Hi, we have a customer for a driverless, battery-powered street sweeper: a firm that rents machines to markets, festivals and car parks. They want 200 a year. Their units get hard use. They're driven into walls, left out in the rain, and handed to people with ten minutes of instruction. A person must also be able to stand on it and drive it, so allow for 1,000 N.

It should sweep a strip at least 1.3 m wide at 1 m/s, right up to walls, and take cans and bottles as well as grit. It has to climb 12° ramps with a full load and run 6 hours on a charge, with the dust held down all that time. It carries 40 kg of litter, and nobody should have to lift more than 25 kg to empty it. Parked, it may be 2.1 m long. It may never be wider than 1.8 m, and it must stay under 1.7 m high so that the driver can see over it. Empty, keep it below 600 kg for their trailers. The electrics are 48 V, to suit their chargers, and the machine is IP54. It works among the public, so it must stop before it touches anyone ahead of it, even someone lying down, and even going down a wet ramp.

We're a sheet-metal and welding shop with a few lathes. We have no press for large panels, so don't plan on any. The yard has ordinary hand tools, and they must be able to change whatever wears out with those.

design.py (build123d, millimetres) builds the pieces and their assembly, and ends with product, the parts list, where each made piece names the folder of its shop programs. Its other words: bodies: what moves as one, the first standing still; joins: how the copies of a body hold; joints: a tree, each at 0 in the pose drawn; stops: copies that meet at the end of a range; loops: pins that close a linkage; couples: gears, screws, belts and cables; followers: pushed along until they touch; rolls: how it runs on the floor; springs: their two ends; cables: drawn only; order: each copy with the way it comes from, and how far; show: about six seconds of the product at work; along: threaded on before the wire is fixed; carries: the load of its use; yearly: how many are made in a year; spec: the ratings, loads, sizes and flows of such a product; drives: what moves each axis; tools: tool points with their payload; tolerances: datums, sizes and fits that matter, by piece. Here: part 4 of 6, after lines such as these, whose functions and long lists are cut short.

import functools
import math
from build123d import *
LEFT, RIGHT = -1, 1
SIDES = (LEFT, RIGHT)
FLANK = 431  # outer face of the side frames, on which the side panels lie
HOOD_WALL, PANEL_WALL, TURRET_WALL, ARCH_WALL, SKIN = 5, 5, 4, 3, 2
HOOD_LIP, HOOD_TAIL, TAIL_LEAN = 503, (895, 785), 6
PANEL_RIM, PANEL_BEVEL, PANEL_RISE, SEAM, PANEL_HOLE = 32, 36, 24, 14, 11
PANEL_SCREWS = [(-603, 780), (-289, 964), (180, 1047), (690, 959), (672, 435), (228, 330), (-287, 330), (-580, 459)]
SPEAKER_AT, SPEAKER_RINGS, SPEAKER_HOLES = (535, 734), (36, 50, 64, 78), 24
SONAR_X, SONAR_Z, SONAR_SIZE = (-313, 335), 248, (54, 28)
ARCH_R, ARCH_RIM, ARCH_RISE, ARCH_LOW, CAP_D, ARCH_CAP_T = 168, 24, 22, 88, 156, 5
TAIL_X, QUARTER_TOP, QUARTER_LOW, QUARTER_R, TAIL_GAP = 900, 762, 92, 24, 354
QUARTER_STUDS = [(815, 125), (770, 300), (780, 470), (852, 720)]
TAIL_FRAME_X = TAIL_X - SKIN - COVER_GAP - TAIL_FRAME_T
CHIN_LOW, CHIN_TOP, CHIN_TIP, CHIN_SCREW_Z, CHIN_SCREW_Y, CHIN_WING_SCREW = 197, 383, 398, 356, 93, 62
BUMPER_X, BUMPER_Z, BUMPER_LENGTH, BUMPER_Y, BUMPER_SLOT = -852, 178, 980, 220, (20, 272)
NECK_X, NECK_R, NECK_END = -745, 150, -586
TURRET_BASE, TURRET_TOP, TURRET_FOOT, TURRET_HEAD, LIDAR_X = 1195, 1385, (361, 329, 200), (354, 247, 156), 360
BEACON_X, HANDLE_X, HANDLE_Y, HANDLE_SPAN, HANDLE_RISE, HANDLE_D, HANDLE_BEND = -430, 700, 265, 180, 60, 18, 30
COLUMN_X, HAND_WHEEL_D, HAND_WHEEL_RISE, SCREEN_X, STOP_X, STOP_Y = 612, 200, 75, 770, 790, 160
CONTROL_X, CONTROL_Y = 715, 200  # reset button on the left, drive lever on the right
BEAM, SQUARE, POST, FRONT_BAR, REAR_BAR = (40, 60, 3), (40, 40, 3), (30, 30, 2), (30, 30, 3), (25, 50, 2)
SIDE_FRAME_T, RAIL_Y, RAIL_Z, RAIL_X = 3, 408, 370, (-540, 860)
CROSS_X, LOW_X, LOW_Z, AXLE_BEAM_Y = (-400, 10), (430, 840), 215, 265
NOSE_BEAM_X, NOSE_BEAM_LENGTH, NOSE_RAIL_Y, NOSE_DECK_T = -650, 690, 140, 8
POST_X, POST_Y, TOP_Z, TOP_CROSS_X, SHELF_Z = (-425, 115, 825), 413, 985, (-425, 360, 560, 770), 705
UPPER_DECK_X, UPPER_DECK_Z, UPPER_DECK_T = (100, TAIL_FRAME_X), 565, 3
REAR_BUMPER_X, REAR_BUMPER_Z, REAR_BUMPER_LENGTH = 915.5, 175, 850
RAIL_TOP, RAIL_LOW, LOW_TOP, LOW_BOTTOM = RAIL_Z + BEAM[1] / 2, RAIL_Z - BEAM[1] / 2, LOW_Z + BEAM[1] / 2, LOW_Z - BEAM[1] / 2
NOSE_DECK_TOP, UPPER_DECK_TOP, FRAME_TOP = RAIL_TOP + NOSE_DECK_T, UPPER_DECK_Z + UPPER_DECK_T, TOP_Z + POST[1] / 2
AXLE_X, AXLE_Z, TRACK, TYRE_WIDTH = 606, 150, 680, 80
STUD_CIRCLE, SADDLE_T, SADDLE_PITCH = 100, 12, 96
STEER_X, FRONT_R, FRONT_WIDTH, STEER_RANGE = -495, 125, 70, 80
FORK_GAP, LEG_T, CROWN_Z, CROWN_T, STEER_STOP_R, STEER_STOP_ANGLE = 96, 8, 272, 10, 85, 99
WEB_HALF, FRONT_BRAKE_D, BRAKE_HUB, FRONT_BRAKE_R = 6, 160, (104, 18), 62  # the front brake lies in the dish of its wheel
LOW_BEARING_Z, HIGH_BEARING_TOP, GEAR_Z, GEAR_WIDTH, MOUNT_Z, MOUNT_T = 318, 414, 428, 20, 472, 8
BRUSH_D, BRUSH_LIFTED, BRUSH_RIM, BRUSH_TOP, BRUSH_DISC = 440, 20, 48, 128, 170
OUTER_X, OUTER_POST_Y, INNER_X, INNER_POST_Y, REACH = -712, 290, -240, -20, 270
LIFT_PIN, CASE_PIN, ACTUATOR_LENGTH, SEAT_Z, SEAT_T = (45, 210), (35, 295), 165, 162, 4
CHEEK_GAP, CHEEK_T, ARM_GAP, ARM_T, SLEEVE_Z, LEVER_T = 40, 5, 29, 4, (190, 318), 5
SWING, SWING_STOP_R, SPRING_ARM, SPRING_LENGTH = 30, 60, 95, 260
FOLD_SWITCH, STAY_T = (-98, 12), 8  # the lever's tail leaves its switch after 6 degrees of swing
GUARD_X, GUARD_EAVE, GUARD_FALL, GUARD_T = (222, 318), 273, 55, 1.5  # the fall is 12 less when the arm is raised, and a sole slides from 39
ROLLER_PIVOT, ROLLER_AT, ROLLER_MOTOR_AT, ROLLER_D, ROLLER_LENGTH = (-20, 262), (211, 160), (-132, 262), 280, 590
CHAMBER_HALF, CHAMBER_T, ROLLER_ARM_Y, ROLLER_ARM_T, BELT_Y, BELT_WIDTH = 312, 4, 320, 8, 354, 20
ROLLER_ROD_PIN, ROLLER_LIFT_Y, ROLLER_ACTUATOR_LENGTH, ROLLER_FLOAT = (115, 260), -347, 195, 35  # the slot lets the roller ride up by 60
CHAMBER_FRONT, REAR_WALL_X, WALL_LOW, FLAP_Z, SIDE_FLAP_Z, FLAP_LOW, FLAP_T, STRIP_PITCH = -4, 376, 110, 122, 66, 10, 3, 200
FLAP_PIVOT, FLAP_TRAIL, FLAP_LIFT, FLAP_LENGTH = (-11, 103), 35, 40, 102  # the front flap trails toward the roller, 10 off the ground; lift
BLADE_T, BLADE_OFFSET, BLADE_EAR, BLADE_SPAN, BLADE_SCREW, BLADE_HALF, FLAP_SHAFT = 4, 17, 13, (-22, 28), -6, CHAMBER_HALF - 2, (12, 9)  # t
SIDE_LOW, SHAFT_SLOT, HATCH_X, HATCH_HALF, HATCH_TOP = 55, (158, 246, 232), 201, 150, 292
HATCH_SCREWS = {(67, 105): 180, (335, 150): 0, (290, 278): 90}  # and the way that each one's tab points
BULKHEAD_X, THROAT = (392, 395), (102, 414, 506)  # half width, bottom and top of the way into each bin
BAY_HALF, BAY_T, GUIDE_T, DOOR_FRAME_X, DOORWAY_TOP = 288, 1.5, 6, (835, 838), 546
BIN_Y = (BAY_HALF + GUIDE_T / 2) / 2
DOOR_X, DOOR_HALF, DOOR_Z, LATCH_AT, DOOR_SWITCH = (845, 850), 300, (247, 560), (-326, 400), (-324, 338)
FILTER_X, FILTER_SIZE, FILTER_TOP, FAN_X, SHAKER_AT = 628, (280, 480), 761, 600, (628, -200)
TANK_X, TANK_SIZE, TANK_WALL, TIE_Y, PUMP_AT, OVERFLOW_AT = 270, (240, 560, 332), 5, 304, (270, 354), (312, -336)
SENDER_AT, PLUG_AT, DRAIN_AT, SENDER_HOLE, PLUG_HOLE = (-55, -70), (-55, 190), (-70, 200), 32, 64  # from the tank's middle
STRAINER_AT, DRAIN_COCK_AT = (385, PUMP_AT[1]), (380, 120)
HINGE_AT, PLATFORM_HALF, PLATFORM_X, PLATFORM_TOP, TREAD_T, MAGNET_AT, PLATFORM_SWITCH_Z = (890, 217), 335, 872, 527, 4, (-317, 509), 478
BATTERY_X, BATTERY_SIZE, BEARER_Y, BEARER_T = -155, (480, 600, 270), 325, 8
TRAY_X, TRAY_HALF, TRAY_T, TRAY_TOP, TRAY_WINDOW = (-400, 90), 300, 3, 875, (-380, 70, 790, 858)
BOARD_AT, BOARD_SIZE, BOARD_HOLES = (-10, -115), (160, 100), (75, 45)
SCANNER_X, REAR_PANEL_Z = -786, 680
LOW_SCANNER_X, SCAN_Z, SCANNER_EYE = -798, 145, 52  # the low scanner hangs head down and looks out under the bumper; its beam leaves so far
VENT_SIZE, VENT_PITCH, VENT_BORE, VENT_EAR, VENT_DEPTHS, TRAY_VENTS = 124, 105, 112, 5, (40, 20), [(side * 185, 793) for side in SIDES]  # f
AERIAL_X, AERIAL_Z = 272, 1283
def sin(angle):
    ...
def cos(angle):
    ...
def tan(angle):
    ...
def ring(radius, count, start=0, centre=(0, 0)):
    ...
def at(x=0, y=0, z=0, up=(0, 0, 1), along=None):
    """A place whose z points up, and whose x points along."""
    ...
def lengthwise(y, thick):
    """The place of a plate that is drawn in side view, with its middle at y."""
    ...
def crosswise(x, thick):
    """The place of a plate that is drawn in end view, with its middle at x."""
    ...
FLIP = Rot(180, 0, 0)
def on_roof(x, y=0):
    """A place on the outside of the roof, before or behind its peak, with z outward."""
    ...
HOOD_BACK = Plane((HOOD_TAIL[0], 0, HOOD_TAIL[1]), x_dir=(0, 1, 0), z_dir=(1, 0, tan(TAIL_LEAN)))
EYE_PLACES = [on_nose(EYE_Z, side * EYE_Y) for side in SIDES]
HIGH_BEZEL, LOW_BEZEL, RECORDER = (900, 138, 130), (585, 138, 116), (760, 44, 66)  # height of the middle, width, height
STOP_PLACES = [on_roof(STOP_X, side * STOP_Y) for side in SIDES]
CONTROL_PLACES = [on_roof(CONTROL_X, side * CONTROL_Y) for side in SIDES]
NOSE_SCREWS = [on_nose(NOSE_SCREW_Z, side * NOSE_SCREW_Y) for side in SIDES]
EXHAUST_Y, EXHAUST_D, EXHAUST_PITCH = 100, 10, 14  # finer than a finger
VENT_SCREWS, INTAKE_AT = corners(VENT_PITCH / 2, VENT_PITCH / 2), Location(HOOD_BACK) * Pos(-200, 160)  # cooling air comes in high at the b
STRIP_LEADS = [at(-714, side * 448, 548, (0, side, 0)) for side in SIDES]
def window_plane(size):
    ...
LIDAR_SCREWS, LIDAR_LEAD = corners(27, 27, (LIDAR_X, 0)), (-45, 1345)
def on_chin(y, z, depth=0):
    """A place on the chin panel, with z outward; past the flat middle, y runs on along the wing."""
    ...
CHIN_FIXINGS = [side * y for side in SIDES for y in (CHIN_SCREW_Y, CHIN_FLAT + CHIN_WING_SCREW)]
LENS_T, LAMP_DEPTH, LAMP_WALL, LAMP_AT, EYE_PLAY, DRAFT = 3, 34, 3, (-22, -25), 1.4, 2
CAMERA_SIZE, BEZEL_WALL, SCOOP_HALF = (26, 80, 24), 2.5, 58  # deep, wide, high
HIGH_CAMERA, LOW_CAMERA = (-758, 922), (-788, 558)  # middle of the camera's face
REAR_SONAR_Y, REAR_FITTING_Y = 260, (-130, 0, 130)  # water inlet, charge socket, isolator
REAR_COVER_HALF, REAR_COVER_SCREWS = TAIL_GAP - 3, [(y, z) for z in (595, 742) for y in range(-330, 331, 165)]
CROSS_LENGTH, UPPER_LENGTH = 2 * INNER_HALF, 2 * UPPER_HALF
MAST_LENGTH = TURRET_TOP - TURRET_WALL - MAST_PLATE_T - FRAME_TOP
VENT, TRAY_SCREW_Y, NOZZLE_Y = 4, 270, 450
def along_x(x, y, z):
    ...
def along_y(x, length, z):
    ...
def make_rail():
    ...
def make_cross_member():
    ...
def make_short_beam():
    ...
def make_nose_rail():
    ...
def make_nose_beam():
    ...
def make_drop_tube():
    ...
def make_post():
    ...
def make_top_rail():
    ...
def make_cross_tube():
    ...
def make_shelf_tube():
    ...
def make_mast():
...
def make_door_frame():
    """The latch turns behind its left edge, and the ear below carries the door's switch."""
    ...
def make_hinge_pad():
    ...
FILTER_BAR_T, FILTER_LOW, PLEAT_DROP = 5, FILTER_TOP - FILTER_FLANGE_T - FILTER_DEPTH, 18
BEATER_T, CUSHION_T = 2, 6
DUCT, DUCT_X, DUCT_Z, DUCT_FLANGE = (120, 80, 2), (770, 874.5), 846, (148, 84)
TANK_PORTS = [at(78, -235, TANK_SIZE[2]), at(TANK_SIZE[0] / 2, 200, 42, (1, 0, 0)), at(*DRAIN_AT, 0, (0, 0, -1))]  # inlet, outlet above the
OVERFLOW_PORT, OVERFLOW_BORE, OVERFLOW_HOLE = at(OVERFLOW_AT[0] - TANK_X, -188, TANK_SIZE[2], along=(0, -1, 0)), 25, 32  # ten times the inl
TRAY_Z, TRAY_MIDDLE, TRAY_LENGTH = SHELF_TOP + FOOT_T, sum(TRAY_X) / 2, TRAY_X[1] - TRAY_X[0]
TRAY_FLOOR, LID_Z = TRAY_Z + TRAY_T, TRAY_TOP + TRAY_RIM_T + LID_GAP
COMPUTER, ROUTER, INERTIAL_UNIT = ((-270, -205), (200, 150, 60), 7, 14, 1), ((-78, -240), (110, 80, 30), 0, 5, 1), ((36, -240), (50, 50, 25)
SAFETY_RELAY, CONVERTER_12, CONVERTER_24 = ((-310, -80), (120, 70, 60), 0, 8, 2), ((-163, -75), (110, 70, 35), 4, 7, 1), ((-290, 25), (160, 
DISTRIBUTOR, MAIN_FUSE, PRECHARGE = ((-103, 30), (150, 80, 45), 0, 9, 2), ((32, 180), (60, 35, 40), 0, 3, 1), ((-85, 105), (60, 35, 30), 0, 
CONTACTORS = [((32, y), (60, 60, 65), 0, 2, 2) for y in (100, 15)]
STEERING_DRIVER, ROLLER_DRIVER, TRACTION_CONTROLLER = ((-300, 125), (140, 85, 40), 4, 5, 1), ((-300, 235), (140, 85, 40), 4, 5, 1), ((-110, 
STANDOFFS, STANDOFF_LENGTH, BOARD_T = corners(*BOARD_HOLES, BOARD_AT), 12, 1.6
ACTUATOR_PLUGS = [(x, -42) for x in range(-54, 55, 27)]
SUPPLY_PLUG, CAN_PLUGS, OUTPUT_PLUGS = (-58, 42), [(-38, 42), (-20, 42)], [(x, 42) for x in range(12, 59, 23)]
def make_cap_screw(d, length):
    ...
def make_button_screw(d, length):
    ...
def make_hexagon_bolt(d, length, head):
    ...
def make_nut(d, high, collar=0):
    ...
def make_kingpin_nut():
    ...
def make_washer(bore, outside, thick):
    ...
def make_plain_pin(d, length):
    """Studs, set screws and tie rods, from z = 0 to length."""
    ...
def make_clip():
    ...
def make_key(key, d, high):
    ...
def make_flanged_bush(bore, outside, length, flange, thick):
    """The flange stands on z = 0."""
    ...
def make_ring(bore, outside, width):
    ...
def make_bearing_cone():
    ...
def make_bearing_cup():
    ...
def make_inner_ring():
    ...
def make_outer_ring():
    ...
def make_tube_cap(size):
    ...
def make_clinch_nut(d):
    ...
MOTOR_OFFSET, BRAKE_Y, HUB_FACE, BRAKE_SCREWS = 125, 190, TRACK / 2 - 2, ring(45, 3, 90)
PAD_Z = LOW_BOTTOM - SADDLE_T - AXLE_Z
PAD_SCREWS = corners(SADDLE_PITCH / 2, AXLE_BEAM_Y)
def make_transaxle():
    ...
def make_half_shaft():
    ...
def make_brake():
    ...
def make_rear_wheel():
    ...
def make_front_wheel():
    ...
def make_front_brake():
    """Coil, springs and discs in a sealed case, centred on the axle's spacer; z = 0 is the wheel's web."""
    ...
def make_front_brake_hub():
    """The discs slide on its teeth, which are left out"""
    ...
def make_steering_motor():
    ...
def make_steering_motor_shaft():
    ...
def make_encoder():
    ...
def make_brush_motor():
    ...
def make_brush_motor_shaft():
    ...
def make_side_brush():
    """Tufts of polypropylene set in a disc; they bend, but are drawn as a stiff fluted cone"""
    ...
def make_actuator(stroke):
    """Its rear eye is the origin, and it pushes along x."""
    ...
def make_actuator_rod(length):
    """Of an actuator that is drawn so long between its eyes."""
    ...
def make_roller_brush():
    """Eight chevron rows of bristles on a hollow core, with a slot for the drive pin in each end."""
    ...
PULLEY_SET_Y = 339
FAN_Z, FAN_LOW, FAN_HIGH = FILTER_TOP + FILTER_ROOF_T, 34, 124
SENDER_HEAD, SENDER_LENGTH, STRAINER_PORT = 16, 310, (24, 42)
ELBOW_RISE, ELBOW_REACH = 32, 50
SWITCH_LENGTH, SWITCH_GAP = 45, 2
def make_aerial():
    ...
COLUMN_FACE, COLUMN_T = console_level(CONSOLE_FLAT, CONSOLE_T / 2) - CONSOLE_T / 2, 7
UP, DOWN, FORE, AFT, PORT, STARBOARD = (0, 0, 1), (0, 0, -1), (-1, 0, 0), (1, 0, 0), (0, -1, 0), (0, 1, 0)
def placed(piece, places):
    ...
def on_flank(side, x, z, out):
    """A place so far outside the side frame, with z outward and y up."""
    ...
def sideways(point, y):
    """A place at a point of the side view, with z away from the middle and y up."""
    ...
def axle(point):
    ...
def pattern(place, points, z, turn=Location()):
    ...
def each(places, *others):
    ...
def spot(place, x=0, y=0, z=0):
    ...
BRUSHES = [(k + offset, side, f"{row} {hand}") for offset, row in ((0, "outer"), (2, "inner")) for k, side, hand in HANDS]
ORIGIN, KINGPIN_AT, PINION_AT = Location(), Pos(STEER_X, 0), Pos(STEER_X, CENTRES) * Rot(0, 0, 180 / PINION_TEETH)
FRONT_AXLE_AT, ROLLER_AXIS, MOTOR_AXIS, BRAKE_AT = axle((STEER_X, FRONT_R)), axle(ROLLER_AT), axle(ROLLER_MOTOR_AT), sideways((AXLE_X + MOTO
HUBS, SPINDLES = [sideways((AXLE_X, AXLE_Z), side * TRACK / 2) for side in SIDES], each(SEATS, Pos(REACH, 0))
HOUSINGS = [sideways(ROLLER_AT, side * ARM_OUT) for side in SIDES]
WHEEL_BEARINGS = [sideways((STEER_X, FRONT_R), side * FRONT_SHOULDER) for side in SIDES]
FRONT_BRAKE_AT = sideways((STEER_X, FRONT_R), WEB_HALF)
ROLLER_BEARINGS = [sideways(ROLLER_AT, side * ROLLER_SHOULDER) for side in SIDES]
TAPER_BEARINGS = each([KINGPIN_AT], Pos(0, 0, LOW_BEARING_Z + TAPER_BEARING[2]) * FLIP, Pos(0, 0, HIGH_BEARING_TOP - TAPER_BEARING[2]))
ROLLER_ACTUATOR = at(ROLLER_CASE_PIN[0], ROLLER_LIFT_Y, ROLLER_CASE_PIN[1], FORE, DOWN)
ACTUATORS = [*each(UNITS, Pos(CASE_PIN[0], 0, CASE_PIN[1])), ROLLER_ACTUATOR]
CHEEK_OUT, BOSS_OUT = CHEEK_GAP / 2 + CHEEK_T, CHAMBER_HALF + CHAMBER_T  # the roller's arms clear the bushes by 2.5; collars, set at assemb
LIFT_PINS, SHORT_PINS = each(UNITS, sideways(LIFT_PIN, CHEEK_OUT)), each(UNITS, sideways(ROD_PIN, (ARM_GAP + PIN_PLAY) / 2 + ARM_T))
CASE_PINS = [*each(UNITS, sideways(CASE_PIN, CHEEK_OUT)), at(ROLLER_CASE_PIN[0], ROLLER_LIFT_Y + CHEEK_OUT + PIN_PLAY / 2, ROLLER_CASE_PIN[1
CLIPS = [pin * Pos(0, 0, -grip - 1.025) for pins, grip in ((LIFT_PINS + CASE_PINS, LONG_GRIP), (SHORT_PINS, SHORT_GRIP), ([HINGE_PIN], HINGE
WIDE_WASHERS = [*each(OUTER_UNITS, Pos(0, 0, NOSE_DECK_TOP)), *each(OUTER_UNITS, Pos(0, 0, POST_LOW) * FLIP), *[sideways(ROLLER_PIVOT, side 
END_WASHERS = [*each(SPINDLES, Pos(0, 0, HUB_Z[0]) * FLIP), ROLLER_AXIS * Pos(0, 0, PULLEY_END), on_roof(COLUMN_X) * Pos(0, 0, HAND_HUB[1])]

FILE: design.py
# The front flap's pivot and the outside of the chamber's back, with x along the wall and z outward
FLAP_AT, BACK_WALL = at(FLAP_PIVOT[0], 0, FLAP_PIVOT[1], (-cos(FLAP_TRAIL), 0, -sin(FLAP_TRAIL)), PORT), at(REAR_WALL_X + WALL_T / 2, 0, 0, AFT, STARBOARD)
FLAP_MOTOR_AT, FLAP_EARS = sideways(FLAP_PIVOT, -BOSS_OUT), [sideways(FLAP_PIVOT, side * (BLADE_HALF - BLADE_T)) * FLIP for side in SIDES]
STRIPS = [*[(FLAP_AT * Pos(side * STRIP_Y, BLADE_SCREW, BLADE_OFFSET + BLADE_T), BLADE_T + FLAP_T) for side in SIDES], *[(BACK_WALL * Pos(side * STRIP_Y, FLAP_Z), WALL_T + FLAP_T) for side in SIDES],
          *[(sideways((HATCH_X, SIDE_FLAP_Z), side * (CHAMBER_HALF + CHAMBER_T)), CHAMBER_T + FLAP_T) for side in SIDES]]
BINS, CATCH_AT = [Pos(BIN_X, side * BIN_Y, BAY_FLOOR) for side in SIDES], at(DOOR_X[1], *LATCH_AT, AFT)
DOOR_FACE, GRILLE_AT = at(DOOR_X[1], up=AFT), at(DUCT_X[1], EXHAUST_Y, DUCT_Z, tuple(HOOD_BACK.z_dir))
# The guard switches of both swings, door and platform: the face, how far behind it the plate begins, and the plate's thickness
SWITCHES = [*[(at(x, y, SLEEVE_Z[1] + SWITCH_GAP, DOWN), RAIL_LOW - STAY_T - SLEEVE_Z[1] - SWITCH_GAP, STAY_T) for x, y in FOLD_SWITCHES],
            (at(DOOR_X[0] - SWITCH_GAP, *DOOR_SWITCH, AFT, UP), FOAM_GAP - SWITCH_GAP, DOOR_FRAME_X[1] - DOOR_FRAME_X[0]),
            (at(PLATFORM_X - SWITCH_GAP, MAGNET_AT[0], PLATFORM_SWITCH_Z, AFT, UP), MAGNET_H - SWITCH_GAP, TAB_T)]
TANK_AT, TANK_TOP, BATTERY_Z = Pos(TANK_X, 0, UPPER_DECK_TOP), UPPER_DECK_TOP + TANK_SIZE[2], RAIL_TOP + BEARER_T
TANK_STOPS = [TANK_AT * Rot(0, 0, 90 * k) * at(TANK_SIZE[k % 2] / 2 + FOAM_GAP, up=AFT) for k in range(4)]
FILTER_STOPS = [Pos(FILTER_X, 0, FILTER_TOP - TAB_T) * Rot(0, 0, 90 * k) * Pos(FILTER_SIZE[k % 2] / 2 + FILTER_RIM + 2, 0) for k in range(4)]
FILTER_LUGS = [Pos(FILTER_X, 0, FILTER_LOW) * Rot(0, 0, turn) * Pos(0, FILTER_SCREW_Y) for turn in (180, 0)]
BELT_COVER = at(ROLLER_AT[0], ARM_OUT, ROLLER_AT[1], STARBOARD, (ROLLER_MOTOR_AT[0] - ROLLER_AT[0], 0, ROLLER_MOTOR_AT[1] - ROLLER_AT[1]))
GUARD_SCREWS = each(SEATS[:2], *[sideways((REACH, GUARD_SCREW_Z), side * SEAT_HALF) for side in SIDES])
BRUSH_FIXINGS = [place for spindle in SPINDLES for place in pattern(spindle, BRUSH_SCREWS, BRUSH_TOP + 10)]
PANEL_FIXINGS = [on_flank(side, x, z, PANEL_WALL) for side in SIDES for x, z in PANEL_SCREWS]
NOZZLES = [at(BUMPER_X, side * NOZZLE_Y, BUMPER_Z - FRONT_BAR[1] / 2, DOWN) for side in SIDES]
TIES, TIE_LENGTH = [(TANK_X, side * TIE_Y) for side in SIDES], 390
ROOF_FITTINGS, REAR_FITTINGS = [on_roof(BEACON_X), on_roof(SCREEN_X), *STOP_PLACES, *CONTROL_PLACES], [at(TAIL_X, y, REAR_PANEL_Z, AFT) for y in REAR_FITTING_Y]
DRAIN_COCK = at(TAIL_X, *DRAIN_COCK_AT, AFT)
LAMPS = [place * Pos(LAMP_AT[0], -side * LAMP_AT[1], -LAMP_DEPTH) for side, place in zip(SIDES, EYE_PLACES)]
SONARS = [*[on_flank(side, x, SONAR_Z, SKIN) for side in SIDES for x in SONAR_X], *[at(NECK_X, side * NECK_SONAR_Y, NECK_SONAR_Z, FORE) for side in SIDES],
          *[at(TAIL_X, side * REAR_SONAR_Y, REAR_PANEL_Z, AFT) for side in SIDES]]
STUDS = [on_flank(side, x, z, SKIN) * FLIP for side in SIDES for x, z in QUARTER_STUDS]
PANEL_INSIDE, ARCH_FACE, BOARD_Z = PANEL_RISE, ARCH_WALL + ARCH_RISE, TRAY_Z + STANDOFF_LENGTH
FILTER_FANS = [*[at(TRAY_X[0], y, z, FORE) for y, z in TRAY_VENTS], INTAKE_AT * Pos(0, 0, -HOOD_WALL) * FLIP]  # the third fills the shell with outside air, which leaves underneath
OUTLET_FILTERS = [at(TRAY_X[1], y, z, AFT) for y, z in TRAY_VENTS]


def in_tray(unit):
    return Pos(*unit[0], TRAY_FLOOR)


# ---------------------------------------------------------------- Cables and hoses
def run(body, d, points):
    """The points of a cable that is tied down along a line with round corners."""
    points = [Vector(point) for point in points]
    legs = [b - a for a, b in zip(points, points[1:])]
    room = [leg.length / (1 if k in (0, len(legs) - 1) else 2) - 0.5 for k, leg in enumerate(legs)]
    through = [(points[0], legs[0])]
    for k, (before, after) in enumerate(zip(legs, legs[1:])):
        reach = min(4 * d * tan(before.get_angle(after) / 2), room[k], room[k + 1])
        through += [(points[k + 1] - before.normalized() * reach, before), (points[k + 1] + after.normalized() * reach, after)]
    return [[body, [round(v, 2) for v in point], [round(v, 4) for v in leg.normalized()]] for point, leg in [*through, (points[-1], legs[-1])]]


def cable(d, *points, finish="black rubber", body=None, slack=(), end=()):
    """A cable on the frame; with a body, it hangs free from its last point, through the untied points of its slack, to the end that lies on that body."""
    untied = run("frame", d, route(points[-1], *slack))[1:] if slack else []
    return {"d": d, "finish": finish, "through": run("frame", d, points) + untied + (run(body, d, end) if body else [])}


def socket(unit, k, row=LEFT):
    (x, y), (length, width, height), _, count, _ = unit
    return x + length * ((k + 0.5) / count - 0.5), y + row * width / 4, TRAY_FLOOR + height


def plug(point):
    return BOARD_AT[0] + point[0], BOARD_AT[1] + point[1], BOARD_Z + BOARD_T


def route(start, *moves):
    """Corners from a start; each move sets some of x, y and z anew."""
    points = [tuple(start)]
    for move in moves:
        points.append(tuple(move.get(axis, old) for axis, old in zip("xyz", points[-1])) if isinstance(move, dict) else tuple(move))
    return points


def X(x):
    return {"x": x}


def Y(y):
    return {"y": y}


def Z(z):
    return {"z": z}


def jumper(d, z, start, end, finish="black rubber"):
    return cable(d, *route(start, Z(z), (*end[:2], z), end), finish=finish)


def leaving(d, start, lane, *moves, **words):
    """A cable from a socket, straight out through the tray's side into a lane along it, at y and z."""
    return cable(d, *route(start, Z(lane[1]), Y(lane[0]), *moves), **words)


def behind(place, depth, straight=35, x=0):
    """The last two corners of a cable that ends on the back of a fitting."""
    return spot(place, x, 0, -depth - straight), spot(place, x, 0, -depth)


def on_unit(k, *points, places=UNITS):
    """Points on a brush unit: outward, rearward and up."""
    return [spot(places[k - 1], x, y * (-1) ** (k + 1), z) for x, y, z in points]


def brush_leads(k, motor_lane, actuator_lane):
    _, side, name = BRUSHES[k - 1]
    motor, actuator, (x, y) = socket(DISTRIBUTOR, 2 + (k > 2), side), plug(ACTUATOR_PLUGS[(0, 2, 1, 3)[k - 1]]), BRUSH_CABLE_HOLES[side > 0]
    if k <= 2:
        return [leaving(7, motor, motor_lane, X(x + 9), Z(600), {"y": y, "z": 500}, Z(350), body=f"{name} lift", end=on_unit(k, (120, 38, 240), (REACH - 26, 38, 240), places=SEATS)),
                leaving(6, actuator, actuator_lane, X(x - 9), Z(600), {"y": y, "z": 500}, Z(345), body=f"{name} actuator", end=on_unit(k, (86, 40, 264), (86, 17, 264)))]
    return [leaving(7, motor, motor_lane, X(INNER_X - 100), Z(345), body=f"{name} lift", end=on_unit(k, (REACH - 13, -55, 240), (REACH - 13, -43, 240), places=SEATS)),
            leaving(6, actuator, actuator_lane, X(INNER_X + 70), Z(370), Y(side * (INNER_POST_Y + 86)), Z(335), body=f"{name} actuator", end=on_unit(k, (86, 35, 264), (86, 17, 264)))]


def cable_ports(side):
    """Each cable that crosses one side of the tray: its diameter, and its place in side view."""
    x0, x1, z0, z1 = TRAY_WINDOW
    return [(lead["d"], (a[0], a[2])) for lead in CABLES for (_, a, _), (_, b, _) in zip(lead["through"], lead["through"][1:])
            if side * a[1] < TRAY_HALF < side * b[1] and x0 < a[0] < x1 and z0 < a[2] < z1]


RED, HOSE = "red rubber", "blue plastic"
BATTERY_SIDE, BATTERY_PLUG_Z, TERMINAL_X = BATTERY_SIZE[1] / 2, BATTERY_Z + 205, AXLE_X + MOTOR_OFFSET - 25
RECORDER_BACK, SWITCH_FACES = Location(window_plane(RECORDER)) * FLIP, [place for place, *_ in SWITCHES]

# 48 V, battery, 240 Ah: the main switch works the battery's own contactor, so with it off nothing outside the battery is live. The charge socket (40 A) has a port of its own,
#   which goes live only with a charger's pilot; the pilot also keeps the battery's output off. Then a 150 A fuse and two contactors in series, the second precharged through 10 ohm,
#   feed the distributor's switched ways: traction controller (55 A, 120 peak), steering driver (10 A, 30 peak), roller driver (20 A, 50 peak), four brush motors (2.5 A, 5 peak each),
#   fan (3 A), flap motor (0.5 A) and actuator converter (10 A). Its unswitched way feeds the sensor converter (4 A).
# 24 V, actuator converter, 25 A: the output board, 15.4 A with everything on, through a 30 A plug and a 20 A fuse. Its five bridges, each with a thermal cut-out, drive the actuators (2.5 A) and read their
#   potentiometers; its three switches, each behind a 2 A fuse, feed pump, shaker, and lamps with light strips. The traction controller feeds both brakes (24 V, 1 A and 1.3 A) and reads the
#   axle's encoder, and the steering driver feeds and reads the kingpin's encoder (5 V).
# 12 V, sensor converter, 15 A: computer, router, recorder, three filter fans (0.4 A each), and safety relay with the contactors' coils, guard switches, scanners, drive lever and beacon. The router feeds the lidar, and has its aerial in the turret;
#   the computer feeds cameras, inertial unit, sonars, level sender, screen, column and speakers. CAN runs from the computer through board, drivers and controller to the battery, and through the
#   distributor to brushes, flap and fan. The computer pulses the pump, so that 35 l last the 6 h; it shows the tank's level, and at the outlet's level stops the pump and calls for water.
# The safety relay reports to the computer, and stops the machine in three ways:
#   a stop button, or the bin door's switch, drops both contactors: all drives stop and the brakes close until the reset button is pressed, and a welded contactor bars the reset;
#   either scanner's field (145 and 460 above the ground, 0.8 m ahead of the brushes and as wide), the safety edge or a folded outer brush takes away the traction's enable and closes the brakes;
#   if it has not stopped in 1 s, the contactors drop. With 0.15 s of delay, 1 m/s stops in 0.3 m on the level and in 0.55 m down a wet slope of 12 degrees. Under 0.3 m/s, in turns and at
#   the foot of a ramp, the fields are 0.3 m long. Nothing guards the tail, so the reverse enable runs through the drive lever: without a driver the machine turns about its rear axle instead;
#   with the platform down, the machine moves only while the drive lever is held, and brakes when it is let go.
# Each line is a sheathed cable with all its cores, or a hose; the ties that hold them to the frame are left out
CABLES = [
    leaving(12, socket(MAIN_FUSE, 0), (386, 812), Z(BATTERY_PLUG_Z), Y(BATTERY_SIDE + 26), finish=RED),
    leaving(12, socket(DISTRIBUTOR, 8, RIGHT), (370, 836), Z(BATTERY_PLUG_Z), Y(BATTERY_SIDE + 26)),
    jumper(12, 833, socket(MAIN_FUSE, 2), socket(CONTACTORS[0], 1), RED), jumper(12, 833, socket(CONTACTORS[0], 0), socket(CONTACTORS[1], 1), RED),
    jumper(12, 842, socket(CONTACTORS[1], 0), socket(DISTRIBUTOR, 6), RED), jumper(7, 797, socket(MAIN_FUSE, 1), socket(DISTRIBUTOR, 8), RED),
    jumper(16, 830, socket(DISTRIBUTOR, 4, RIGHT), socket(TRACTION_CONTROLLER, 3)), jumper(8, 800, socket(DISTRIBUTOR, 0, RIGHT), socket(STEERING_DRIVER, 4)),
    jumper(11, 809, socket(DISTRIBUTOR, 1, RIGHT), socket(ROLLER_DRIVER, 4)), jumper(7, 797, socket(DISTRIBUTOR, 0), socket(CONVERTER_24, 1)),
    jumper(6, 794, socket(DISTRIBUTOR, 1), socket(CONVERTER_12, 4)), jumper(9, 833, socket(CONVERTER_24, 0), plug(SUPPLY_PLUG)),
    jumper(6, 809, socket(CONVERTER_12, 1), socket(COMPUTER, 9)), jumper(4, 782, socket(CONVERTER_12, 3), socket(ROUTER, 1)), jumper(5, 806, socket(COMPUTER, 12), socket(ROUTER, 0)),
    jumper(4, 839, socket(COMPUTER, 11), socket(INERTIAL_UNIT, 0)), jumper(4, 803, socket(COMPUTER, 10), plug(CAN_PLUGS[0])), jumper(4, 788, plug(CAN_PLUGS[1]), socket(DISTRIBUTOR, 4)),
    jumper(4, 791, socket(DISTRIBUTOR, 5, RIGHT), socket(TRACTION_CONTROLLER, 2)), jumper(4, 812, socket(TRACTION_CONTROLLER, 0), socket(ROLLER_DRIVER, 3)),
    jumper(4, 782, socket(ROLLER_DRIVER, 2), socket(STEERING_DRIVER, 3)),
    leaving(4, socket(ROLLER_DRIVER, 1), (346, 806), X(BATTERY_X + 72), Z(BATTERY_PLUG_Z), Y(BATTERY_SIDE + 14)),
    cable(15, *route((BATTERY_X + 150, -BATTERY_SIDE - 26, BATTERY_PLUG_Z), Y(-386), X(680), {"x": 816, "y": -340}, Y(-170), {"y": REAR_FITTING_Y[1], "z": REAR_PANEL_Z}, X(TAIL_X - 30))),
    cable(5, *route((BATTERY_X + 212, BATTERY_SIDE + 14, BATTERY_PLUG_Z), Y(392), X(830), Y(250), {"y": REAR_FITTING_Y[2], "z": REAR_PANEL_Z}, X(TAIL_X - 30))),

    leaving(16, socket(TRACTION_CONTROLLER, 5), (372, 846), X(165), Z(318), X(398), Z(118), Y(135), X(500), {"x": 580, "z": 221}, X(TERMINAL_X)),
    leaving(5, socket(TRACTION_CONTROLLER, 4), (355, 798), X(159), Z(330), X(402), Z(150), Y(155), X(500), {"x": 580, "z": 224}, X(TERMINAL_X)),
    leaving(5, socket(TRACTION_CONTROLLER, 6), (347, 798), X(171), Z(700), {"y": 355, "z": 620}, Z(322), X(394), Z(162), {"x": 420, "y": 325}, Y(215), X(500), {"x": 560, "z": 186}, X(TERMINAL_X - 12)),
    leaving(5, socket(TRACTION_CONTROLLER, 7), (361, 806), X(-358), Z(325), Y(45), X(-275), Y(0), body="steering", slack=[Y(-65)],
            end=route((STEER_X + 48, 28, CROWN_TOP + 6), {"x": STEER_X, "y": 76}, Z(FRONT_R + FRONT_BRAKE_R), Y(FRONT_END - 8))),  # a level loop of 295 from the middle beam to the fork's crown
    leaving(8, socket(STEERING_DRIVER, 0), (354, 842), X(STEER_X), Z(MOUNT_TOP + 163), Y(CENTRES + 46)),
    leaving(5, socket(STEERING_DRIVER, 1), (362, 833), X(STEER_X - 60), Z(560), Y(0), X(STEER_X), Z(MOUNT_TOP + 34)),
    leaving(13, socket(ROLLER_DRIVER, 0), (370, 815), X(ROLLER_MOTOR_AT[0]), Z(372), Y(270), X(-18), Y(190), body="roller lift", slack=[Y(140)],
            end=route((ROLLER_MOTOR_AT[0] - 7, 183, 329), {"y": 195, "z": 320})),  # a loop of 215 from the cross member to the motor
    *brush_leads(1, (-346, 824), (-370, 815)), *brush_leads(2, (330, 797), (386, 815)), *brush_leads(3, (-362, 824), (-378, 818)), *brush_leads(4, (370, 842), (354, 833)),
    leaving(6, plug(ACTUATOR_PLUGS[4]), (-354, 806), X(165), Z(545), body="roller actuator", end=route((195, ROLLER_LIFT_Y, 428), X(167))),
    leaving(6, socket(DISTRIBUTOR, 5), (-362, 797), Z(360), {"x": -57, "y": -BOSS_OUT - 28, "z": 310}, Z(spot(FLAP_MOTOR_AT, y=62)[2]), spot(FLAP_MOTOR_AT, -26, 62, 28)),
    leaving(7, socket(DISTRIBUTOR, 7, RIGHT), (338, 842), X(FAN_X), Z(925), Y(55)),
    leaving(5, plug(OUTPUT_PLUGS[2]), (330, 842), X(225), Z(730), {"y": PUMP_AT[1], "z": 680}, Z(UPPER_DECK_TOP + 65)),
    leaving(5, plug(OUTPUT_PLUGS[1]), (-386, 815), X(450), {"x": 550, "z": FAN_Z + CUSHION_T + 34}, X(SHAKER_AT[0]), Y(SHAKER_AT[1] - 78)),

    jumper(5, 806, socket(CONVERTER_12, 0), socket(SAFETY_RELAY, 6)), jumper(4, 803, socket(SAFETY_RELAY, 5), socket(COMPUTER, 8)),
    jumper(4, 809, socket(SAFETY_RELAY, 5, RIGHT), socket(CONTACTORS[0], 0, RIGHT)), jumper(4, 806, socket(SAFETY_RELAY, 6, RIGHT), socket(CONTACTORS[1], 0, RIGHT)),
    jumper(4, 809, socket(SAFETY_RELAY, 4, RIGHT), socket(PRECHARGE, 0)), jumper(5, 848, socket(PRECHARGE, 1), socket(CONTACTORS[1], 1, RIGHT)),
    jumper(4, 818, socket(SAFETY_RELAY, 3, RIGHT), socket(TRACTION_CONTROLLER, 1)),
    leaving(5, socket(SAFETY_RELAY, 2, RIGHT), (386, 845), X(680), Z(950), Y(STOP_Y), Z(1050), *behind(STOP_PLACES[1], 30, 45, -5)),
    cable(5, *behind(STOP_PLACES[0], 30, 30, 5)[::-1], *behind(STOP_PLACES[1], 30, 30, 5)),
    leaving(5, socket(SAFETY_RELAY, 1, RIGHT), (394, 827), X(660), Z(950), Y(CONTROL_Y - 10), *behind(CONTROL_PLACES[1], 30, 45, -5)),
    cable(4, *behind(CONTROL_PLACES[0], 30, 30, 5)[::-1], *behind(CONTROL_PLACES[1], 30, 30, 5)),
    leaving(4, socket(SAFETY_RELAY, 0, RIGHT), (330, 833), X(-480), Z(1030), Y(60), *behind(ROOF_FITTINGS[0], 30)),
    leaving(4, socket(SAFETY_RELAY, 0), (-338, 851), X(-704), Z(660), Y(-116), Z(362), X(-760), Z(186), Y(-330), {"x": -815, "y": -400}, Y(-474), Z(154), X(BUMPER_X - 27), Z(BUMPER_Z - 9)),
    leaving(4, socket(SAFETY_RELAY, 1), (-386, 851), X(-696), Z(668), Y(-116), Z(384), *behind(SWITCH_FACES[0], SWITCH_LENGTH, 19, 3)),
    cable(4, *route(spot(SWITCH_FACES[0], -3, 0, -SWITCH_LENGTH), Z(384), {"x": -730, "y": -160}, Y(160), *behind(SWITCH_FACES[1], SWITCH_LENGTH, 19))),
    leaving(5, socket(SAFETY_RELAY, 2), (-394, 845), X(-645), Y(0), Z(NOSE_DECK_TOP + 18), X(SCANNER_X + 30)),
    jumper(5, 815, socket(SAFETY_RELAY, 4), socket(ROUTER, 2)),  # the scanners' Ethernet goes on to the router
    leaving(5, socket(SAFETY_RELAY, 7, RIGHT), (314, 851), X(-700), Z(680), Y(116), Z(360), X(-735), Z(BUMPER_Z), Y(0), X(LOW_SCANNER_X + 30)),
    leaving(4, socket(SAFETY_RELAY, 3), (-370, 830), X(165), Z(525), X(600), {"x": 700, "y": MAGNET_AT[0], "z": PLATFORM_SWITCH_Z + 3}, X(PLATFORM_X - SWITCH_GAP - SWITCH_LENGTH)),
    cable(4, *route(spot(SWITCH_FACES[3], -3, 0, -SWITCH_LENGTH), X(775), {"y": DOOR_SWITCH[0], "z": DOOR_SWITCH[1]}, spot(SWITCH_FACES[2], z=-SWITCH_LENGTH))),

    leaving(5, plug(OUTPUT_PLUGS[0]), (-370, 824), X(-650), Z(600), *behind(LAMPS[0], 14, 40, 4)),
    cable(4, *behind(LAMPS[0], 14, 25, -4)[::-1], *behind(LAMPS[1], 14, 25, -4)),
    *[cable(3, spot(lamp, 0, side * 5, -14), spot(lamp, 0, side * 5, -50), *behind(lead, 0, 45)) for side, lamp, lead in zip(SIDES, LAMPS, STRIP_LEADS)],
    leaving(4, socket(COMPUTER, 0), (-330, 815), X(-660), Z(HIGH_CAMERA[1]), Y(0), X(HIGH_CAMERA[0] + CAMERA_SIZE[0])),
    leaving(4, socket(COMPUTER, 1), (-370, 833), X(-675), Y(0), Z(LOW_CAMERA[1]), X(LOW_CAMERA[0] + CAMERA_SIZE[0])),
    leaving(4, socket(CONVERTER_12, 2), (-394, 851), X(-705), Y(-60), *behind(RECORDER_BACK, 36)),
    leaving(7, socket(ROUTER, 3), (-378, 797), X(420), Z(930), Y(LIDAR_LEAD[0]), Z(LIDAR_LEAD[1]), X(530), {"y": -78, "z": TURRET_TOP + 30}, (LIDAR_X + 62, -28, TURRET_TOP + 10), finish="white rubber"),
    leaving(5, socket(ROUTER, 4), (-322, 800), X(170), Z(1080), {"x": AERIAL_X, "y": 0, "z": 1150}, Z(AERIAL_Z - 14)),
    leaving(4, socket(CONVERTER_12, 5), (-314, 797), X(TRAY_X[0] - 20), Y(TRAY_VENTS[0][0] - VENT_SIZE / 2)),
    cable(4, *[spot(fan, -side * VENT_SIZE / 2, 0, 20) for side, fan in zip(SIDES, FILTER_FANS)]),
    leaving(4, socket(CONVERTER_12, 6), (-392, 809), X(853), Z(942), Y(spot(INTAKE_AT, -VENT_SIZE / 2)[1])),
    leaving(4, socket(COMPUTER, 13), (-330, 842), X(TANK_X + SENDER_AT[0]), Z(950), Y(SENDER_AT[1]), Z(TANK_TOP + SENDER_HEAD)),
    leaving(5, socket(COMPUTER, 4), (-362, 833), X(695), Z(958), Y(0), Z(1050), *behind(ROOF_FITTINGS[1], 30, 45, -5)),
    cable(4, *behind(ROOF_FITTINGS[1], 30, 70, 5)[::-1], *behind(on_roof(COLUMN_X), 70 - COLUMN_FACE, 22)),
    leaving(4, socket(COMPUTER, 6), (-354, 842), X(SPEAKER_AT[0]), Z(SPEAKER_AT[1]), Y(42 - FLANK - PANEL_INSIDE)),
    leaving(4, socket(COMPUTER, 7), (322, 824), X(SPEAKER_AT[0]), Z(SPEAKER_AT[1]), Y(FLANK + PANEL_INSIDE - 42)),
    leaving(4, socket(COMPUTER, 2), (-322, 824), X(-688), Y(-290), Z(NECK_SONAR_Z), *behind(SONARS[4], 20, 37, -10)),
    cable(4, *behind(SONARS[4], 20, 45, 10)[::-1], *behind(SONARS[5], 20, 45, -10)),
    leaving(4, socket(COMPUTER, 3), (-370, 806), Z(SONAR_Z), spot(SONARS[0], -10, 0, -20)),
    cable(4, *route(spot(SONARS[0], 3, 0, -20), Y(-380), Z(332), Y(380), Z(SONAR_Z), spot(SONARS[2], -3, 0, -20))),
    *[cable(4, *route(spot(front, -side * 15, 0, -20), Y(side * 394), Z(318), X(SONAR_X[1]), Z(SONAR_Z), spot(rear, 0, 0, -20))) for side, front, rear in zip(SIDES, SONARS[0:4:2], SONARS[1:4:2])],
    leaving(4, socket(COMPUTER, 5), (-386, 842), X(824), Z(745), {"x": 858, "z": 715}, Z(REAR_PANEL_Z), *behind(SONARS[6], 20, 22, -10)),
    cable(4, *route(spot(SONARS[6], 10, 0, -20), X(855), Z(725), Y(REAR_SONAR_Y), Z(REAR_PANEL_Z), spot(SONARS[7], 0, 0, -20))),

    cable(10, *route((TAIL_X - 30, REAR_FITTING_Y[0], REAR_PANEL_Z), X(828), Y(-320), X(spot(TANK_AT * TANK_PORTS[0])[0]), Z(958), Y(spot(TANK_PORTS[0])[1]), Z(TANK_TOP + 15)), finish=HOSE),
    cable(OVERFLOW_BORE + 6, *route(spot(TANK_AT * OVERFLOW_PORT, ELBOW_REACH, 0, ELBOW_RISE), Y(OVERFLOW_AT[1]), Z(440), {"x": 385, "y": -350, "z": 300}, Z(150)), finish=HOSE),  # vent and overflow, open to the ground
    cable(10, *route(spot(TANK_AT * TANK_PORTS[1], z=15), X(443), Y(STRAINER_AT[1]), X(STRAINER_AT[0] + STRAINER_PORT[0])), finish=HOSE),
    cable(10, *route((STRAINER_AT[0] - STRAINER_PORT[0], STRAINER_AT[1], UPPER_DECK_TOP + STRAINER_PORT[1]), X(PUMP_AT[0] + 75)), finish=HOSE),
    cable(10, *route(spot(TANK_AT * TANK_PORTS[2], z=15), Z(500), Y(DRAIN_COCK_AT[0]), X(792), Z(DRAIN_COCK_AT[1]), X(TAIL_X - 30)), finish=HOSE),  # drain
    *[cable(6, *route((PUMP_AT[0] + 37, PUMP_AT[1], z), X(240), {"x": 190, "y": 392}, X(-380), {"x": -480, "z": z - 90}, X(-620), Y(side * 126), X(-700), Z(372), X(-772), Z(BUMPER_Z - 4), Y(side * 300),
                      (-806, side * 400, BUMPER_Z - 24), Y(side * NOZZLE_Y), X(BUMPER_X + 18)), finish=HOSE) for side, z in zip(SIDES, (644, 654))],
]


# ---------------------------------------------------------------- Assembly
if __name__ == "__main__":
    assembly = Compound(children=[
        *placed(make_rail(), [along_x(RAIL_X[0], side * RAIL_Y, RAIL_Z) for side in SIDES]),  # Rail
        *placed(make_cross_member(), [*[along_y(x, CROSS_LENGTH, RAIL_Z) for x in CROSS_X], *[along_y(x, CROSS_LENGTH, LOW_Z) for x in LOW_X]]),  # Cross member
        *placed(make_drop_tube(), [at(x, side * RAIL_Y, LOW_BOTTOM, along=(0, way, 0)) for side in SIDES for x, way in zip(LOW_X, (1, -1))]),  # Drop tube
        *placed(make_short_beam(), [*[along_x(LOW_X[0] + BEAM[0] / 2, side * AXLE_BEAM_Y, LOW_Z) for side in SIDES], along_x(CROSS_X[0] + BEAM[0] / 2, 0, RAIL_Z)]),  # Short beam
        *placed(make_nose_rail(), [along_x(NOSE_BEAM_X + BEAM[0] / 2, side * NOSE_RAIL_Y, RAIL_Z) for side in SIDES]),  # Nose rail
        along_y(NOSE_BEAM_X, NOSE_BEAM_LENGTH, RAIL_Z) * make_nose_beam(),  # Nose beam-1
        Pos(0, 0, RAIL_TOP) * make_nose_deck(),  # Nose deck-1
        ORIGIN * make_neck(),  # Neck-1
        *placed(make_gear_guard(), [Pos(STEER_X, GEAR_BOX_Y, NOSE_DECK_TOP) * Rot(0, 0, turn) for turn in (0, 180)]),  # Gear guard
        Pos(0, 0, HOOD_LIP) * make_nose_shelf(),  # Nose shelf-1
        *placed(make_hood_tab(), each(NOSE_SCREWS, Pos(0, 0, -HOOD_WALL - TAB_T))),  # Hood tab
        *placed(make_chin_tab(), [on_chin(y, CHIN_SCREW_Z, SKIN + TAB_T) for y in CHIN_FIXINGS]),  # Chin tab
        *placed(make_bumper_bracket(), [lengthwise(side * BUMPER_Y, BRACKET_T) for side in SIDES]),  # Bumper bracket
        *placed(make_post_stay(), [Pos(0, 0, RAIL_LOW) * FLIP, Pos(0, 0, RAIL_LOW - STAY_T)]),  # Post stay
        Pos(0, 0, SCAN_Z + SCANNER_EYE) * make_scanner_bridge(),  # Scanner bridge-1
        along_y(BUMPER_X, BUMPER_LENGTH, BUMPER_Z) * make_front_bumper(),  # Front bumper-1
        *placed(make_tube_cap(FRONT_BAR), [sideways((BUMPER_X, BUMPER_Z), side * BUMPER_LENGTH / 2) for side in SIDES]),  # Front bumper cap
        *placed(make_post(), [at(x, side * POST_Y, RAIL_TOP, along=(side, 0, 0)) for side in SIDES for x in POST_X]),  # Post
        *placed(make_top_rail(), [along_x(POST_X[0] - POST[0] / 2, side * POST_Y, TOP_Z) for side in SIDES]),  # Top rail
        *placed(make_cross_tube(), [along_y(x, UPPER_LENGTH, z) for x, z in [*[(x, TOP_Z) for x in TOP_CROSS_X], (POST_X[1], UPPER_DECK_Z - POST[1] / 2), (POST_X[2], UPPER_DECK_TOP + POST[1] / 2)]]),  # Cross tube
        *placed(make_shelf_tube(), [along_y(x, UPPER_LENGTH, SHELF_Z) for x in POST_X[:2]]),  # Shelf tube
        Pos(LIDAR_X, 0, FRAME_TOP) * make_mast(),  # Mast-1
        Pos(0, 0, FRAME_TOP + MAST_LENGTH) * make_mast_plate(),  # Mast plate-1
        Pos(AERIAL_X, 0, AERIAL_Z - SHELF_T) * make_aerial_shelf(),  # Aerial shelf-1
        Pos(AERIAL_X, 0, AERIAL_Z) * make_aerial(),  # Aerial-1
        Pos(AERIAL_X, 0, AERIAL_Z - SHELF_T) * FLIP * make_nut(16, 8),  # Aerial nut-1

        ORIGIN * make_console(),  # Console-1
        *placed(make_side_frame(), [lengthwise(side * (FLANK - SIDE_FRAME_T / 2), SIDE_FRAME_T) for side in SIDES]),  # Side frame
        *placed(make_clinch_nut(5), [on_flank(side, x, z, -SIDE_FRAME_T) * FLIP for side in SIDES for x, z in FRAME_NUTS]),  # Frame nut
        *placed(make_saddle(), [Pos(AXLE_X, side * AXLE_BEAM_Y, LOW_BOTTOM - SADDLE_T) for side in SIDES]),  # Saddle
        *placed(make_battery_bearer(), [Pos(0, side * BEARER_Y, RAIL_TOP) for side in SIDES]),  # Battery bearer
        ORIGIN * make_bin_bay(),  # Bin bay-1
        lengthwise(0, GUIDE_T) * make_bin_guide(),  # Bin guide-1
        at(DOOR_FRAME_X[0], up=AFT) * make_door_frame(),  # Door frame-1
        at(DOOR_FRAME_X[1], up=AFT) * make_hinge_pad(),  # Hinge pad-1
        lengthwise(CHAMBER_HALF + CHAMBER_T / 2, CHAMBER_T) * make_chamber_side(),  # Chamber side-1
        lengthwise(-CHAMBER_HALF - CHAMBER_T / 2, CHAMBER_T) * make_hatch_frame(),  # Hatch frame-1
        *placed(make_hatch_tab(), [sideways(point, TAB_T - CHAMBER_HALF) * Rot(0, 0, turn) for point, turn in HATCH_SCREWS.items()]),  # Hatch tab
        ORIGIN * make_chamber_roof(),  # Chamber roof-1
        ORIGIN * make_chamber_back(),  # Chamber back-1
        at(BULKHEAD_X[0], up=AFT) * make_bulkhead(),  # Bulkhead-1
        ORIGIN * make_splitter(),  # Splitter-1
        *placed(make_spout(), [Pos(BULKHEAD_X[1], side * BIN_Y) for side in SIDES]),  # Spout
        *placed(make_pivot_boss(), [sideways(ROLLER_PIVOT, side * BOSS_OUT) * FLIP for side in SIDES]),  # Pivot boss
        *placed(make_actuator_lug(), [lengthwise(ROLLER_LIFT_Y + side * (CHEEK_GAP + CHEEK_T) / 2, CHEEK_T) for side in SIDES]),  # Actuator lug
        *placed(make_inner_cheek(), [crosswise(INNER_X + side * (CHEEK_GAP + CHEEK_T) / 2, CHEEK_T) for side in SIDES]),  # Inner cheek
        Pos(0, 0, UPPER_DECK_Z) * make_upper_deck(),  # Upper deck-1
        *placed(make_clinch_nut(5), pattern(ORIGIN, STRAINER_SCREWS + PUMP_SCREWS, UPPER_DECK_Z, FLIP)),  # Deck nut
        *placed(make_tank_stop(), TANK_STOPS),  # Tank stop
        *placed(make_tank_pad(), each(TANK_STOPS, Pos(0, 0, -FOAM_T))),  # Tank pad
        *placed(make_filter_wall(), [Pos(FILTER_X, 0, UPPER_DECK_TOP) * Rot(0, 0, turn) for turn in (0, 180)]),  # Filter wall
        Pos(0, 0, FILTER_TOP) * make_filter_roof(),  # Filter roof-1
        *placed(make_filter_lug(), FILTER_LUGS),  # Filter lug
        *placed(make_filter_stop(), FILTER_STOPS),  # Filter stop
        *placed(make_tail_bracket(), [lengthwise(side * (PLATFORM_HALF + LINING_T + TAIL_BRACKET_T / 2), TAIL_BRACKET_T) for side in SIDES]),  # Tail bracket
        along_y(REAR_BUMPER_X, REAR_BUMPER_LENGTH, REAR_BUMPER_Z) * make_rear_bumper(),  # Rear bumper-1
        *placed(make_tube_cap(REAR_BAR), [sideways((REAR_BUMPER_X, REAR_BUMPER_Z), side * REAR_BUMPER_LENGTH / 2) for side in SIDES]),  # Rear bumper cap
        at(PLATFORM_X - MAGNET_H - TAB_T, MAGNET_AT[0], up=AFT) * make_magnet_tab(),  # Magnet tab-1
        at(TAIL_FRAME_X, up=AFT) * make_tail_frame(),  # Tail frame-1
        *placed(make_clinch_nut(5), pattern(at(TAIL_FRAME_X, up=AFT), REAR_COVER_SCREWS, 0, FLIP)),  # Tail nut
        ORIGIN * make_rain_sill(),  # Rain sill-1
        Location(HOOD_BACK) * Pos(0, 0, -HOOD_WALL - FOAM_GAP) * make_sill_gasket(),  # Sill gasket-1

        Pos(AXLE_X, 0, AXLE_Z) * make_transaxle(),  # Transaxle-1
        *placed(make_half_shaft(), each(HUBS, Pos(0, 0, -TRACK / 2))),  # Half shaft
        BRAKE_AT * make_brake(),  # Brake-1
        *placed(make_cap_screw(5, 45), pattern(BRAKE_AT, BRAKE_SCREWS, 36)),  # Brake screw
        *placed(make_cap_screw(10, 25), pattern(Pos(AXLE_X, 0, AXLE_Z), PAD_SCREWS, PAD_Z - 14, FLIP)),  # Pad screw
        *placed(make_rear_wheel(), HUBS),  # Rear wheel
        *placed(make_hexagon_bolt(10, 20, 6.4), [place for hub in HUBS for place in pattern(hub, ring(STUD_CIRCLE / 2, 4, 45), 4)]),  # Wheel bolt

        KINGPIN_AT * make_steering_head(),  # Steering head-1
        *placed(make_cap_screw(8, 20), pattern(KINGPIN_AT, HEAD_SCREWS, HEAD_FLANGE_TOP)),  # Head screw
        *placed(make_bearing_cone(), TAPER_BEARINGS),  # Bearing cone
        *placed(make_bearing_cup(), TAPER_BEARINGS),  # Bearing cup
        *placed(make_ring(45, TAPER_BEARING[1], 10), [KINGPIN_AT * Pos(0, 0, z) for z in (LOW_BEARING_Z - 12, HEAD_TOP - 10)]),  # Lip seal
        KINGPIN_AT * make_kingpin(),  # Kingpin-1
        KINGPIN_AT * make_key(KINGPIN_KEY, 30, 7),  # Gear key-1
        KINGPIN_AT * make_steering_gear(),  # Steering gear-1
        KINGPIN_AT * Pos(0, 0, GEAR_TOP) * make_kingpin_nut(),  # Kingpin nut-1
        *placed(make_pillar(), pattern(KINGPIN_AT, PILLARS, NOSE_DECK_TOP)),  # Pillar
        KINGPIN_AT * Pos(0, 0, MOUNT_Z) * make_steering_mount(),  # Steering mount-1
        KINGPIN_AT * Pos(0, 0, MOUNT_Z) * FLIP * make_flanged_bush(16.03, 18.06, 9, 24, 1),  # Pilot bush-1
        *placed(make_cap_screw(8, 80), pattern(KINGPIN_AT, PILLARS, MOUNT_TOP)),  # Pillar screw
        Pos(STEER_X, CENTRES, MOUNT_TOP) * make_steering_motor(),  # Steering motor-1
        PINION_AT * Pos(0, 0, MOUNT_TOP) * make_steering_motor_shaft(),  # Steering motor shaft-1
        *placed(make_cap_screw(5, 16), pattern(KINGPIN_AT, GEARBOX_SCREWS, MOUNT_Z, FLIP)),  # Gearbox screw
        PINION_AT * make_steering_pinion(),  # Steering pinion-1
        *placed(make_plain_pin(5, -8), [PINION_AT * at(-PINION_BORE / 2 - 8, 0, SET_SCREW_Z, FORE), MOTOR_AXIS * at(-15, 0, PULLEY_SET_Y, FORE)]),  # Set screw
        KINGPIN_AT * Pos(0, 0, MOUNT_TOP) * make_encoder(),  # Encoder-1
        KINGPIN_AT * Pos(0, 0, MOUNT_TOP + 5) * make_ring(10, 15, 12),  # Encoder magnet-1
        *placed(make_cap_screw(5, 12), pattern(KINGPIN_AT, ENCODER_SCREWS, MOUNT_TOP + 3)),  # Encoder screw
        KINGPIN_AT * Pos(0, 0, CROWN_Z) * make_fork_crown(),  # Fork crown-1
        *placed(make_fork_leg(), [KINGPIN_AT * lengthwise(side * (FORK_GAP + LEG_T) / 2, LEG_T) for side in SIDES]),  # Fork leg
        *placed(make_cap_screw(8, 20), pattern(KINGPIN_AT, CROWN_SCREWS, CROWN_Z, FLIP)),  # Crown screw
        KINGPIN_AT * Pos(-STEER_STOP_R, 0) * make_stop_peg(),  # Stop peg-1
        FRONT_AXLE_AT * make_front_axle(),  # Front axle-1
        FRONT_AXLE_AT * make_front_wheel(),  # Front wheel-1
        *placed(make_inner_ring(), WHEEL_BEARINGS + ROLLER_BEARINGS),  # Inner ring
        *placed(make_outer_ring(), WHEEL_BEARINGS + ROLLER_BEARINGS),  # Outer ring
        *placed(make_axle_spacer(), each(WHEEL_BEARINGS, Pos(0, 0, BALL_BEARING[2]))),  # Axle spacer
        *placed(make_cap_screw(10, 25), [sideways((STEER_X, FRONT_R), side * (FRONT_END + LEG_T)) for side in SIDES]),  # Axle screw
        FRONT_BRAKE_AT * make_front_brake(),  # Front brake-1
        FRONT_BRAKE_AT * make_front_brake_hub(),  # Front brake hub-1
        *placed(make_cap_screw(8, 20), pattern(FRONT_BRAKE_AT, FRONT_BRAKE_SCREWS, FRONT_END + LEG_T - WEB_HALF)),  # Front brake screw
        *placed(make_cap_screw(8, 25), pattern(FRONT_BRAKE_AT, BRAKE_HUB_SCREWS, -2 * WEB_HALF, FLIP)),  # Brake hub screw
        *placed(make_stop_post(), pattern(ORIGIN, STOP_POSTS, 0)),  # Stop post
        *placed(make_spring_post(), pattern(ORIGIN, SPRING_ANCHORS, 0)),  # Spring post
        *placed(make_cap_screw(10, 25), pattern(ORIGIN, STOP_POSTS + SPRING_ANCHORS, NOSE_DECK_TOP)),  # Post screw
        *placed(make_ring(BUFFER_BORE - 0.4, BUFFER_D, BUFFER_Z[1] - BUFFER_Z[0]), pattern(ORIGIN, SWING_STOPS + STEER_STOPS, BUFFER_Z[0])),  # Buffer

        *placed(make_swing_post(), OUTER_UNITS),  # Swing post
        *placed(make_washer(11, 34, 3), WIDE_WASHERS),  # Wide washer
        *placed(make_cap_screw(10, 20), each(WIDE_WASHERS, Pos(0, 0, 3))),  # Shaft screw
        *placed(make_swing_sleeve(), each(OUTER_UNITS, Pos(0, 0, SLEEVE_Z[0]))),  # Swing sleeve
        *placed(make_swing_cheek(), each(OUTER_UNITS, *[lengthwise(side * (CHEEK_GAP + CHEEK_T) / 2, CHEEK_T) for side in SIDES])),  # Swing cheek
        *placed(make_swing_lever(), [OUTER_UNITS[0] * Pos(0, 0, LEVER_Z), OUTER_UNITS[1] * Pos(0, 0, SLEEVE_Z[1]) * FLIP]),  # Swing lever
        *placed(make_spring_pin(), each(OUTER_UNITS, Pos(-SPRING_ARM, 0))),  # Spring pin
        *placed(make_swing_spring(), [at(OUTER_X - HOOK_REACH, y, SPRING_Z, AFT) for _, y in SPRING_ANCHORS]),  # Swing spring
        *placed(make_flanged_bush(25.06, 28.08, 21, 35, FLANGE_T), [*each(OUTER_UNITS, Pos(0, 0, SLEEVE_Z[1]), Pos(0, 0, SLEEVE_Z[0]) * FLIP), *[sideways(ROLLER_PIVOT, side * BOSS_OUT) for side in SIDES]]),  # Large bush
        *placed(make_arm_boss(), each(UNITS, sideways(LIFT_PIN, ARM_BOSS_LENGTH / 2) * FLIP)),  # Arm boss
        *placed(make_front_arm_plate(), [place * lengthwise(side * (ARM_GAP + ARM_T) / 2, ARM_T) for place, side in zip(UNITS, SIDES * 2)]),  # Front arm plate
        *placed(make_rear_arm_plate(), [place * lengthwise(-side * (ARM_GAP + ARM_T) / 2, ARM_T) for place, side in zip(UNITS, SIDES * 2)]),  # Rear arm plate
        *placed(make_motor_seat(), SEATS),  # Motor seat
        *placed(make_flanged_bush(10.03, 12.06, 12, 18, 1), each(UNITS, *[sideways(LIFT_PIN, side * ARM_BOSS_LENGTH / 2) for side in SIDES])),  # Small bush
        *placed(make_long_pin(), LIFT_PINS + CASE_PINS),  # Long pin
        *placed(make_short_pin(), SHORT_PINS),  # Short pin
        *placed(make_clip(), CLIPS),  # Clip
        *placed(make_actuator(50), ACTUATORS[:4]),  # Actuator
        *placed(make_actuator_rod(ACTUATOR_LENGTH), each(ACTUATORS[:4], Pos(ACTUATOR_LENGTH, 0))),  # Actuator rod
        ROLLER_ACTUATOR * make_actuator(75),  # Roller actuator-1
        ROLLER_ACTUATOR * Pos(ROLLER_ACTUATOR_LENGTH, 0) * make_actuator_rod(ROLLER_ACTUATOR_LENGTH),  # Roller actuator rod-1
        *placed(make_brush_motor(), each(SPINDLES, Pos(0, 0, SEAT_TOP))),  # Brush motor
        *placed(make_brush_motor_shaft(), each(SPINDLES, Pos(0, 0, SEAT_TOP))),  # Brush motor shaft
        *placed(make_cap_screw(5, 12), [place for seat in SEATS for place in pattern(seat, BRUSH_MOTOR_SCREWS, SEAT_Z, FLIP)]),  # Brush motor screw
        *placed(make_motor_guard(), SEATS[:2]),  # Motor guard
        *placed(make_clinch_nut(5), each(GUARD_SCREWS, Pos(0, 0, -SEAT_T) * FLIP)),  # Guard nut
        *placed(make_button_screw(5, 8), each(GUARD_SCREWS, Pos(0, 0, GUARD_T))),  # Guard screw
        *placed(make_brush_hub(), SPINDLES),  # Brush hub
        *placed(make_washer(6.6, 22, 2), END_WASHERS),  # End washer
        *placed(make_button_screw(6, 16), each(END_WASHERS, Pos(0, 0, 2))),  # End screw
        *placed(make_side_brush(), SPINDLES),  # Side brush
        *placed(make_washer(6.4, 12, 1.6), BRUSH_FIXINGS),  # Brush washer
        *placed(make_hexagon_bolt(6, 20, 4), each(BRUSH_FIXINGS, Pos(0, 0, 1.6))),  # Brush screw

        axle(ROLLER_PIVOT) * make_cross_shaft(),  # Cross shaft-1
        *placed(make_ring(25, 45, 15), [sideways(ROLLER_PIVOT, side * (BOSS_OUT - 20.2)) * FLIP for side in SIDES]),  # Clamp collar
        lengthwise(-ROLLER_ARM_Y - ROLLER_ARM_T / 2, ROLLER_ARM_T) * make_idler_arm(),  # Idler arm-1
        lengthwise(ROLLER_ARM_Y + ROLLER_ARM_T / 2, ROLLER_ARM_T) * make_drive_arm(),  # Drive arm-1
        *placed(make_bearing_housing(), HOUSINGS),  # Bearing housing
        *placed(make_button_screw(6, 16), [place for housing in HOUSINGS for place in pattern(housing, HOUSING_SCREWS, 8)]),  # Housing screw
        ROLLER_AXIS * make_roller_shaft(),  # Roller shaft-1
        ROLLER_AXIS * make_roller_brush(),  # Roller brush-1
        ROLLER_AXIS * at(-25, 0, DRIVE_PIN_Y, AFT) * make_ring(3.6, 6.06, 50),  # Drive pin-1
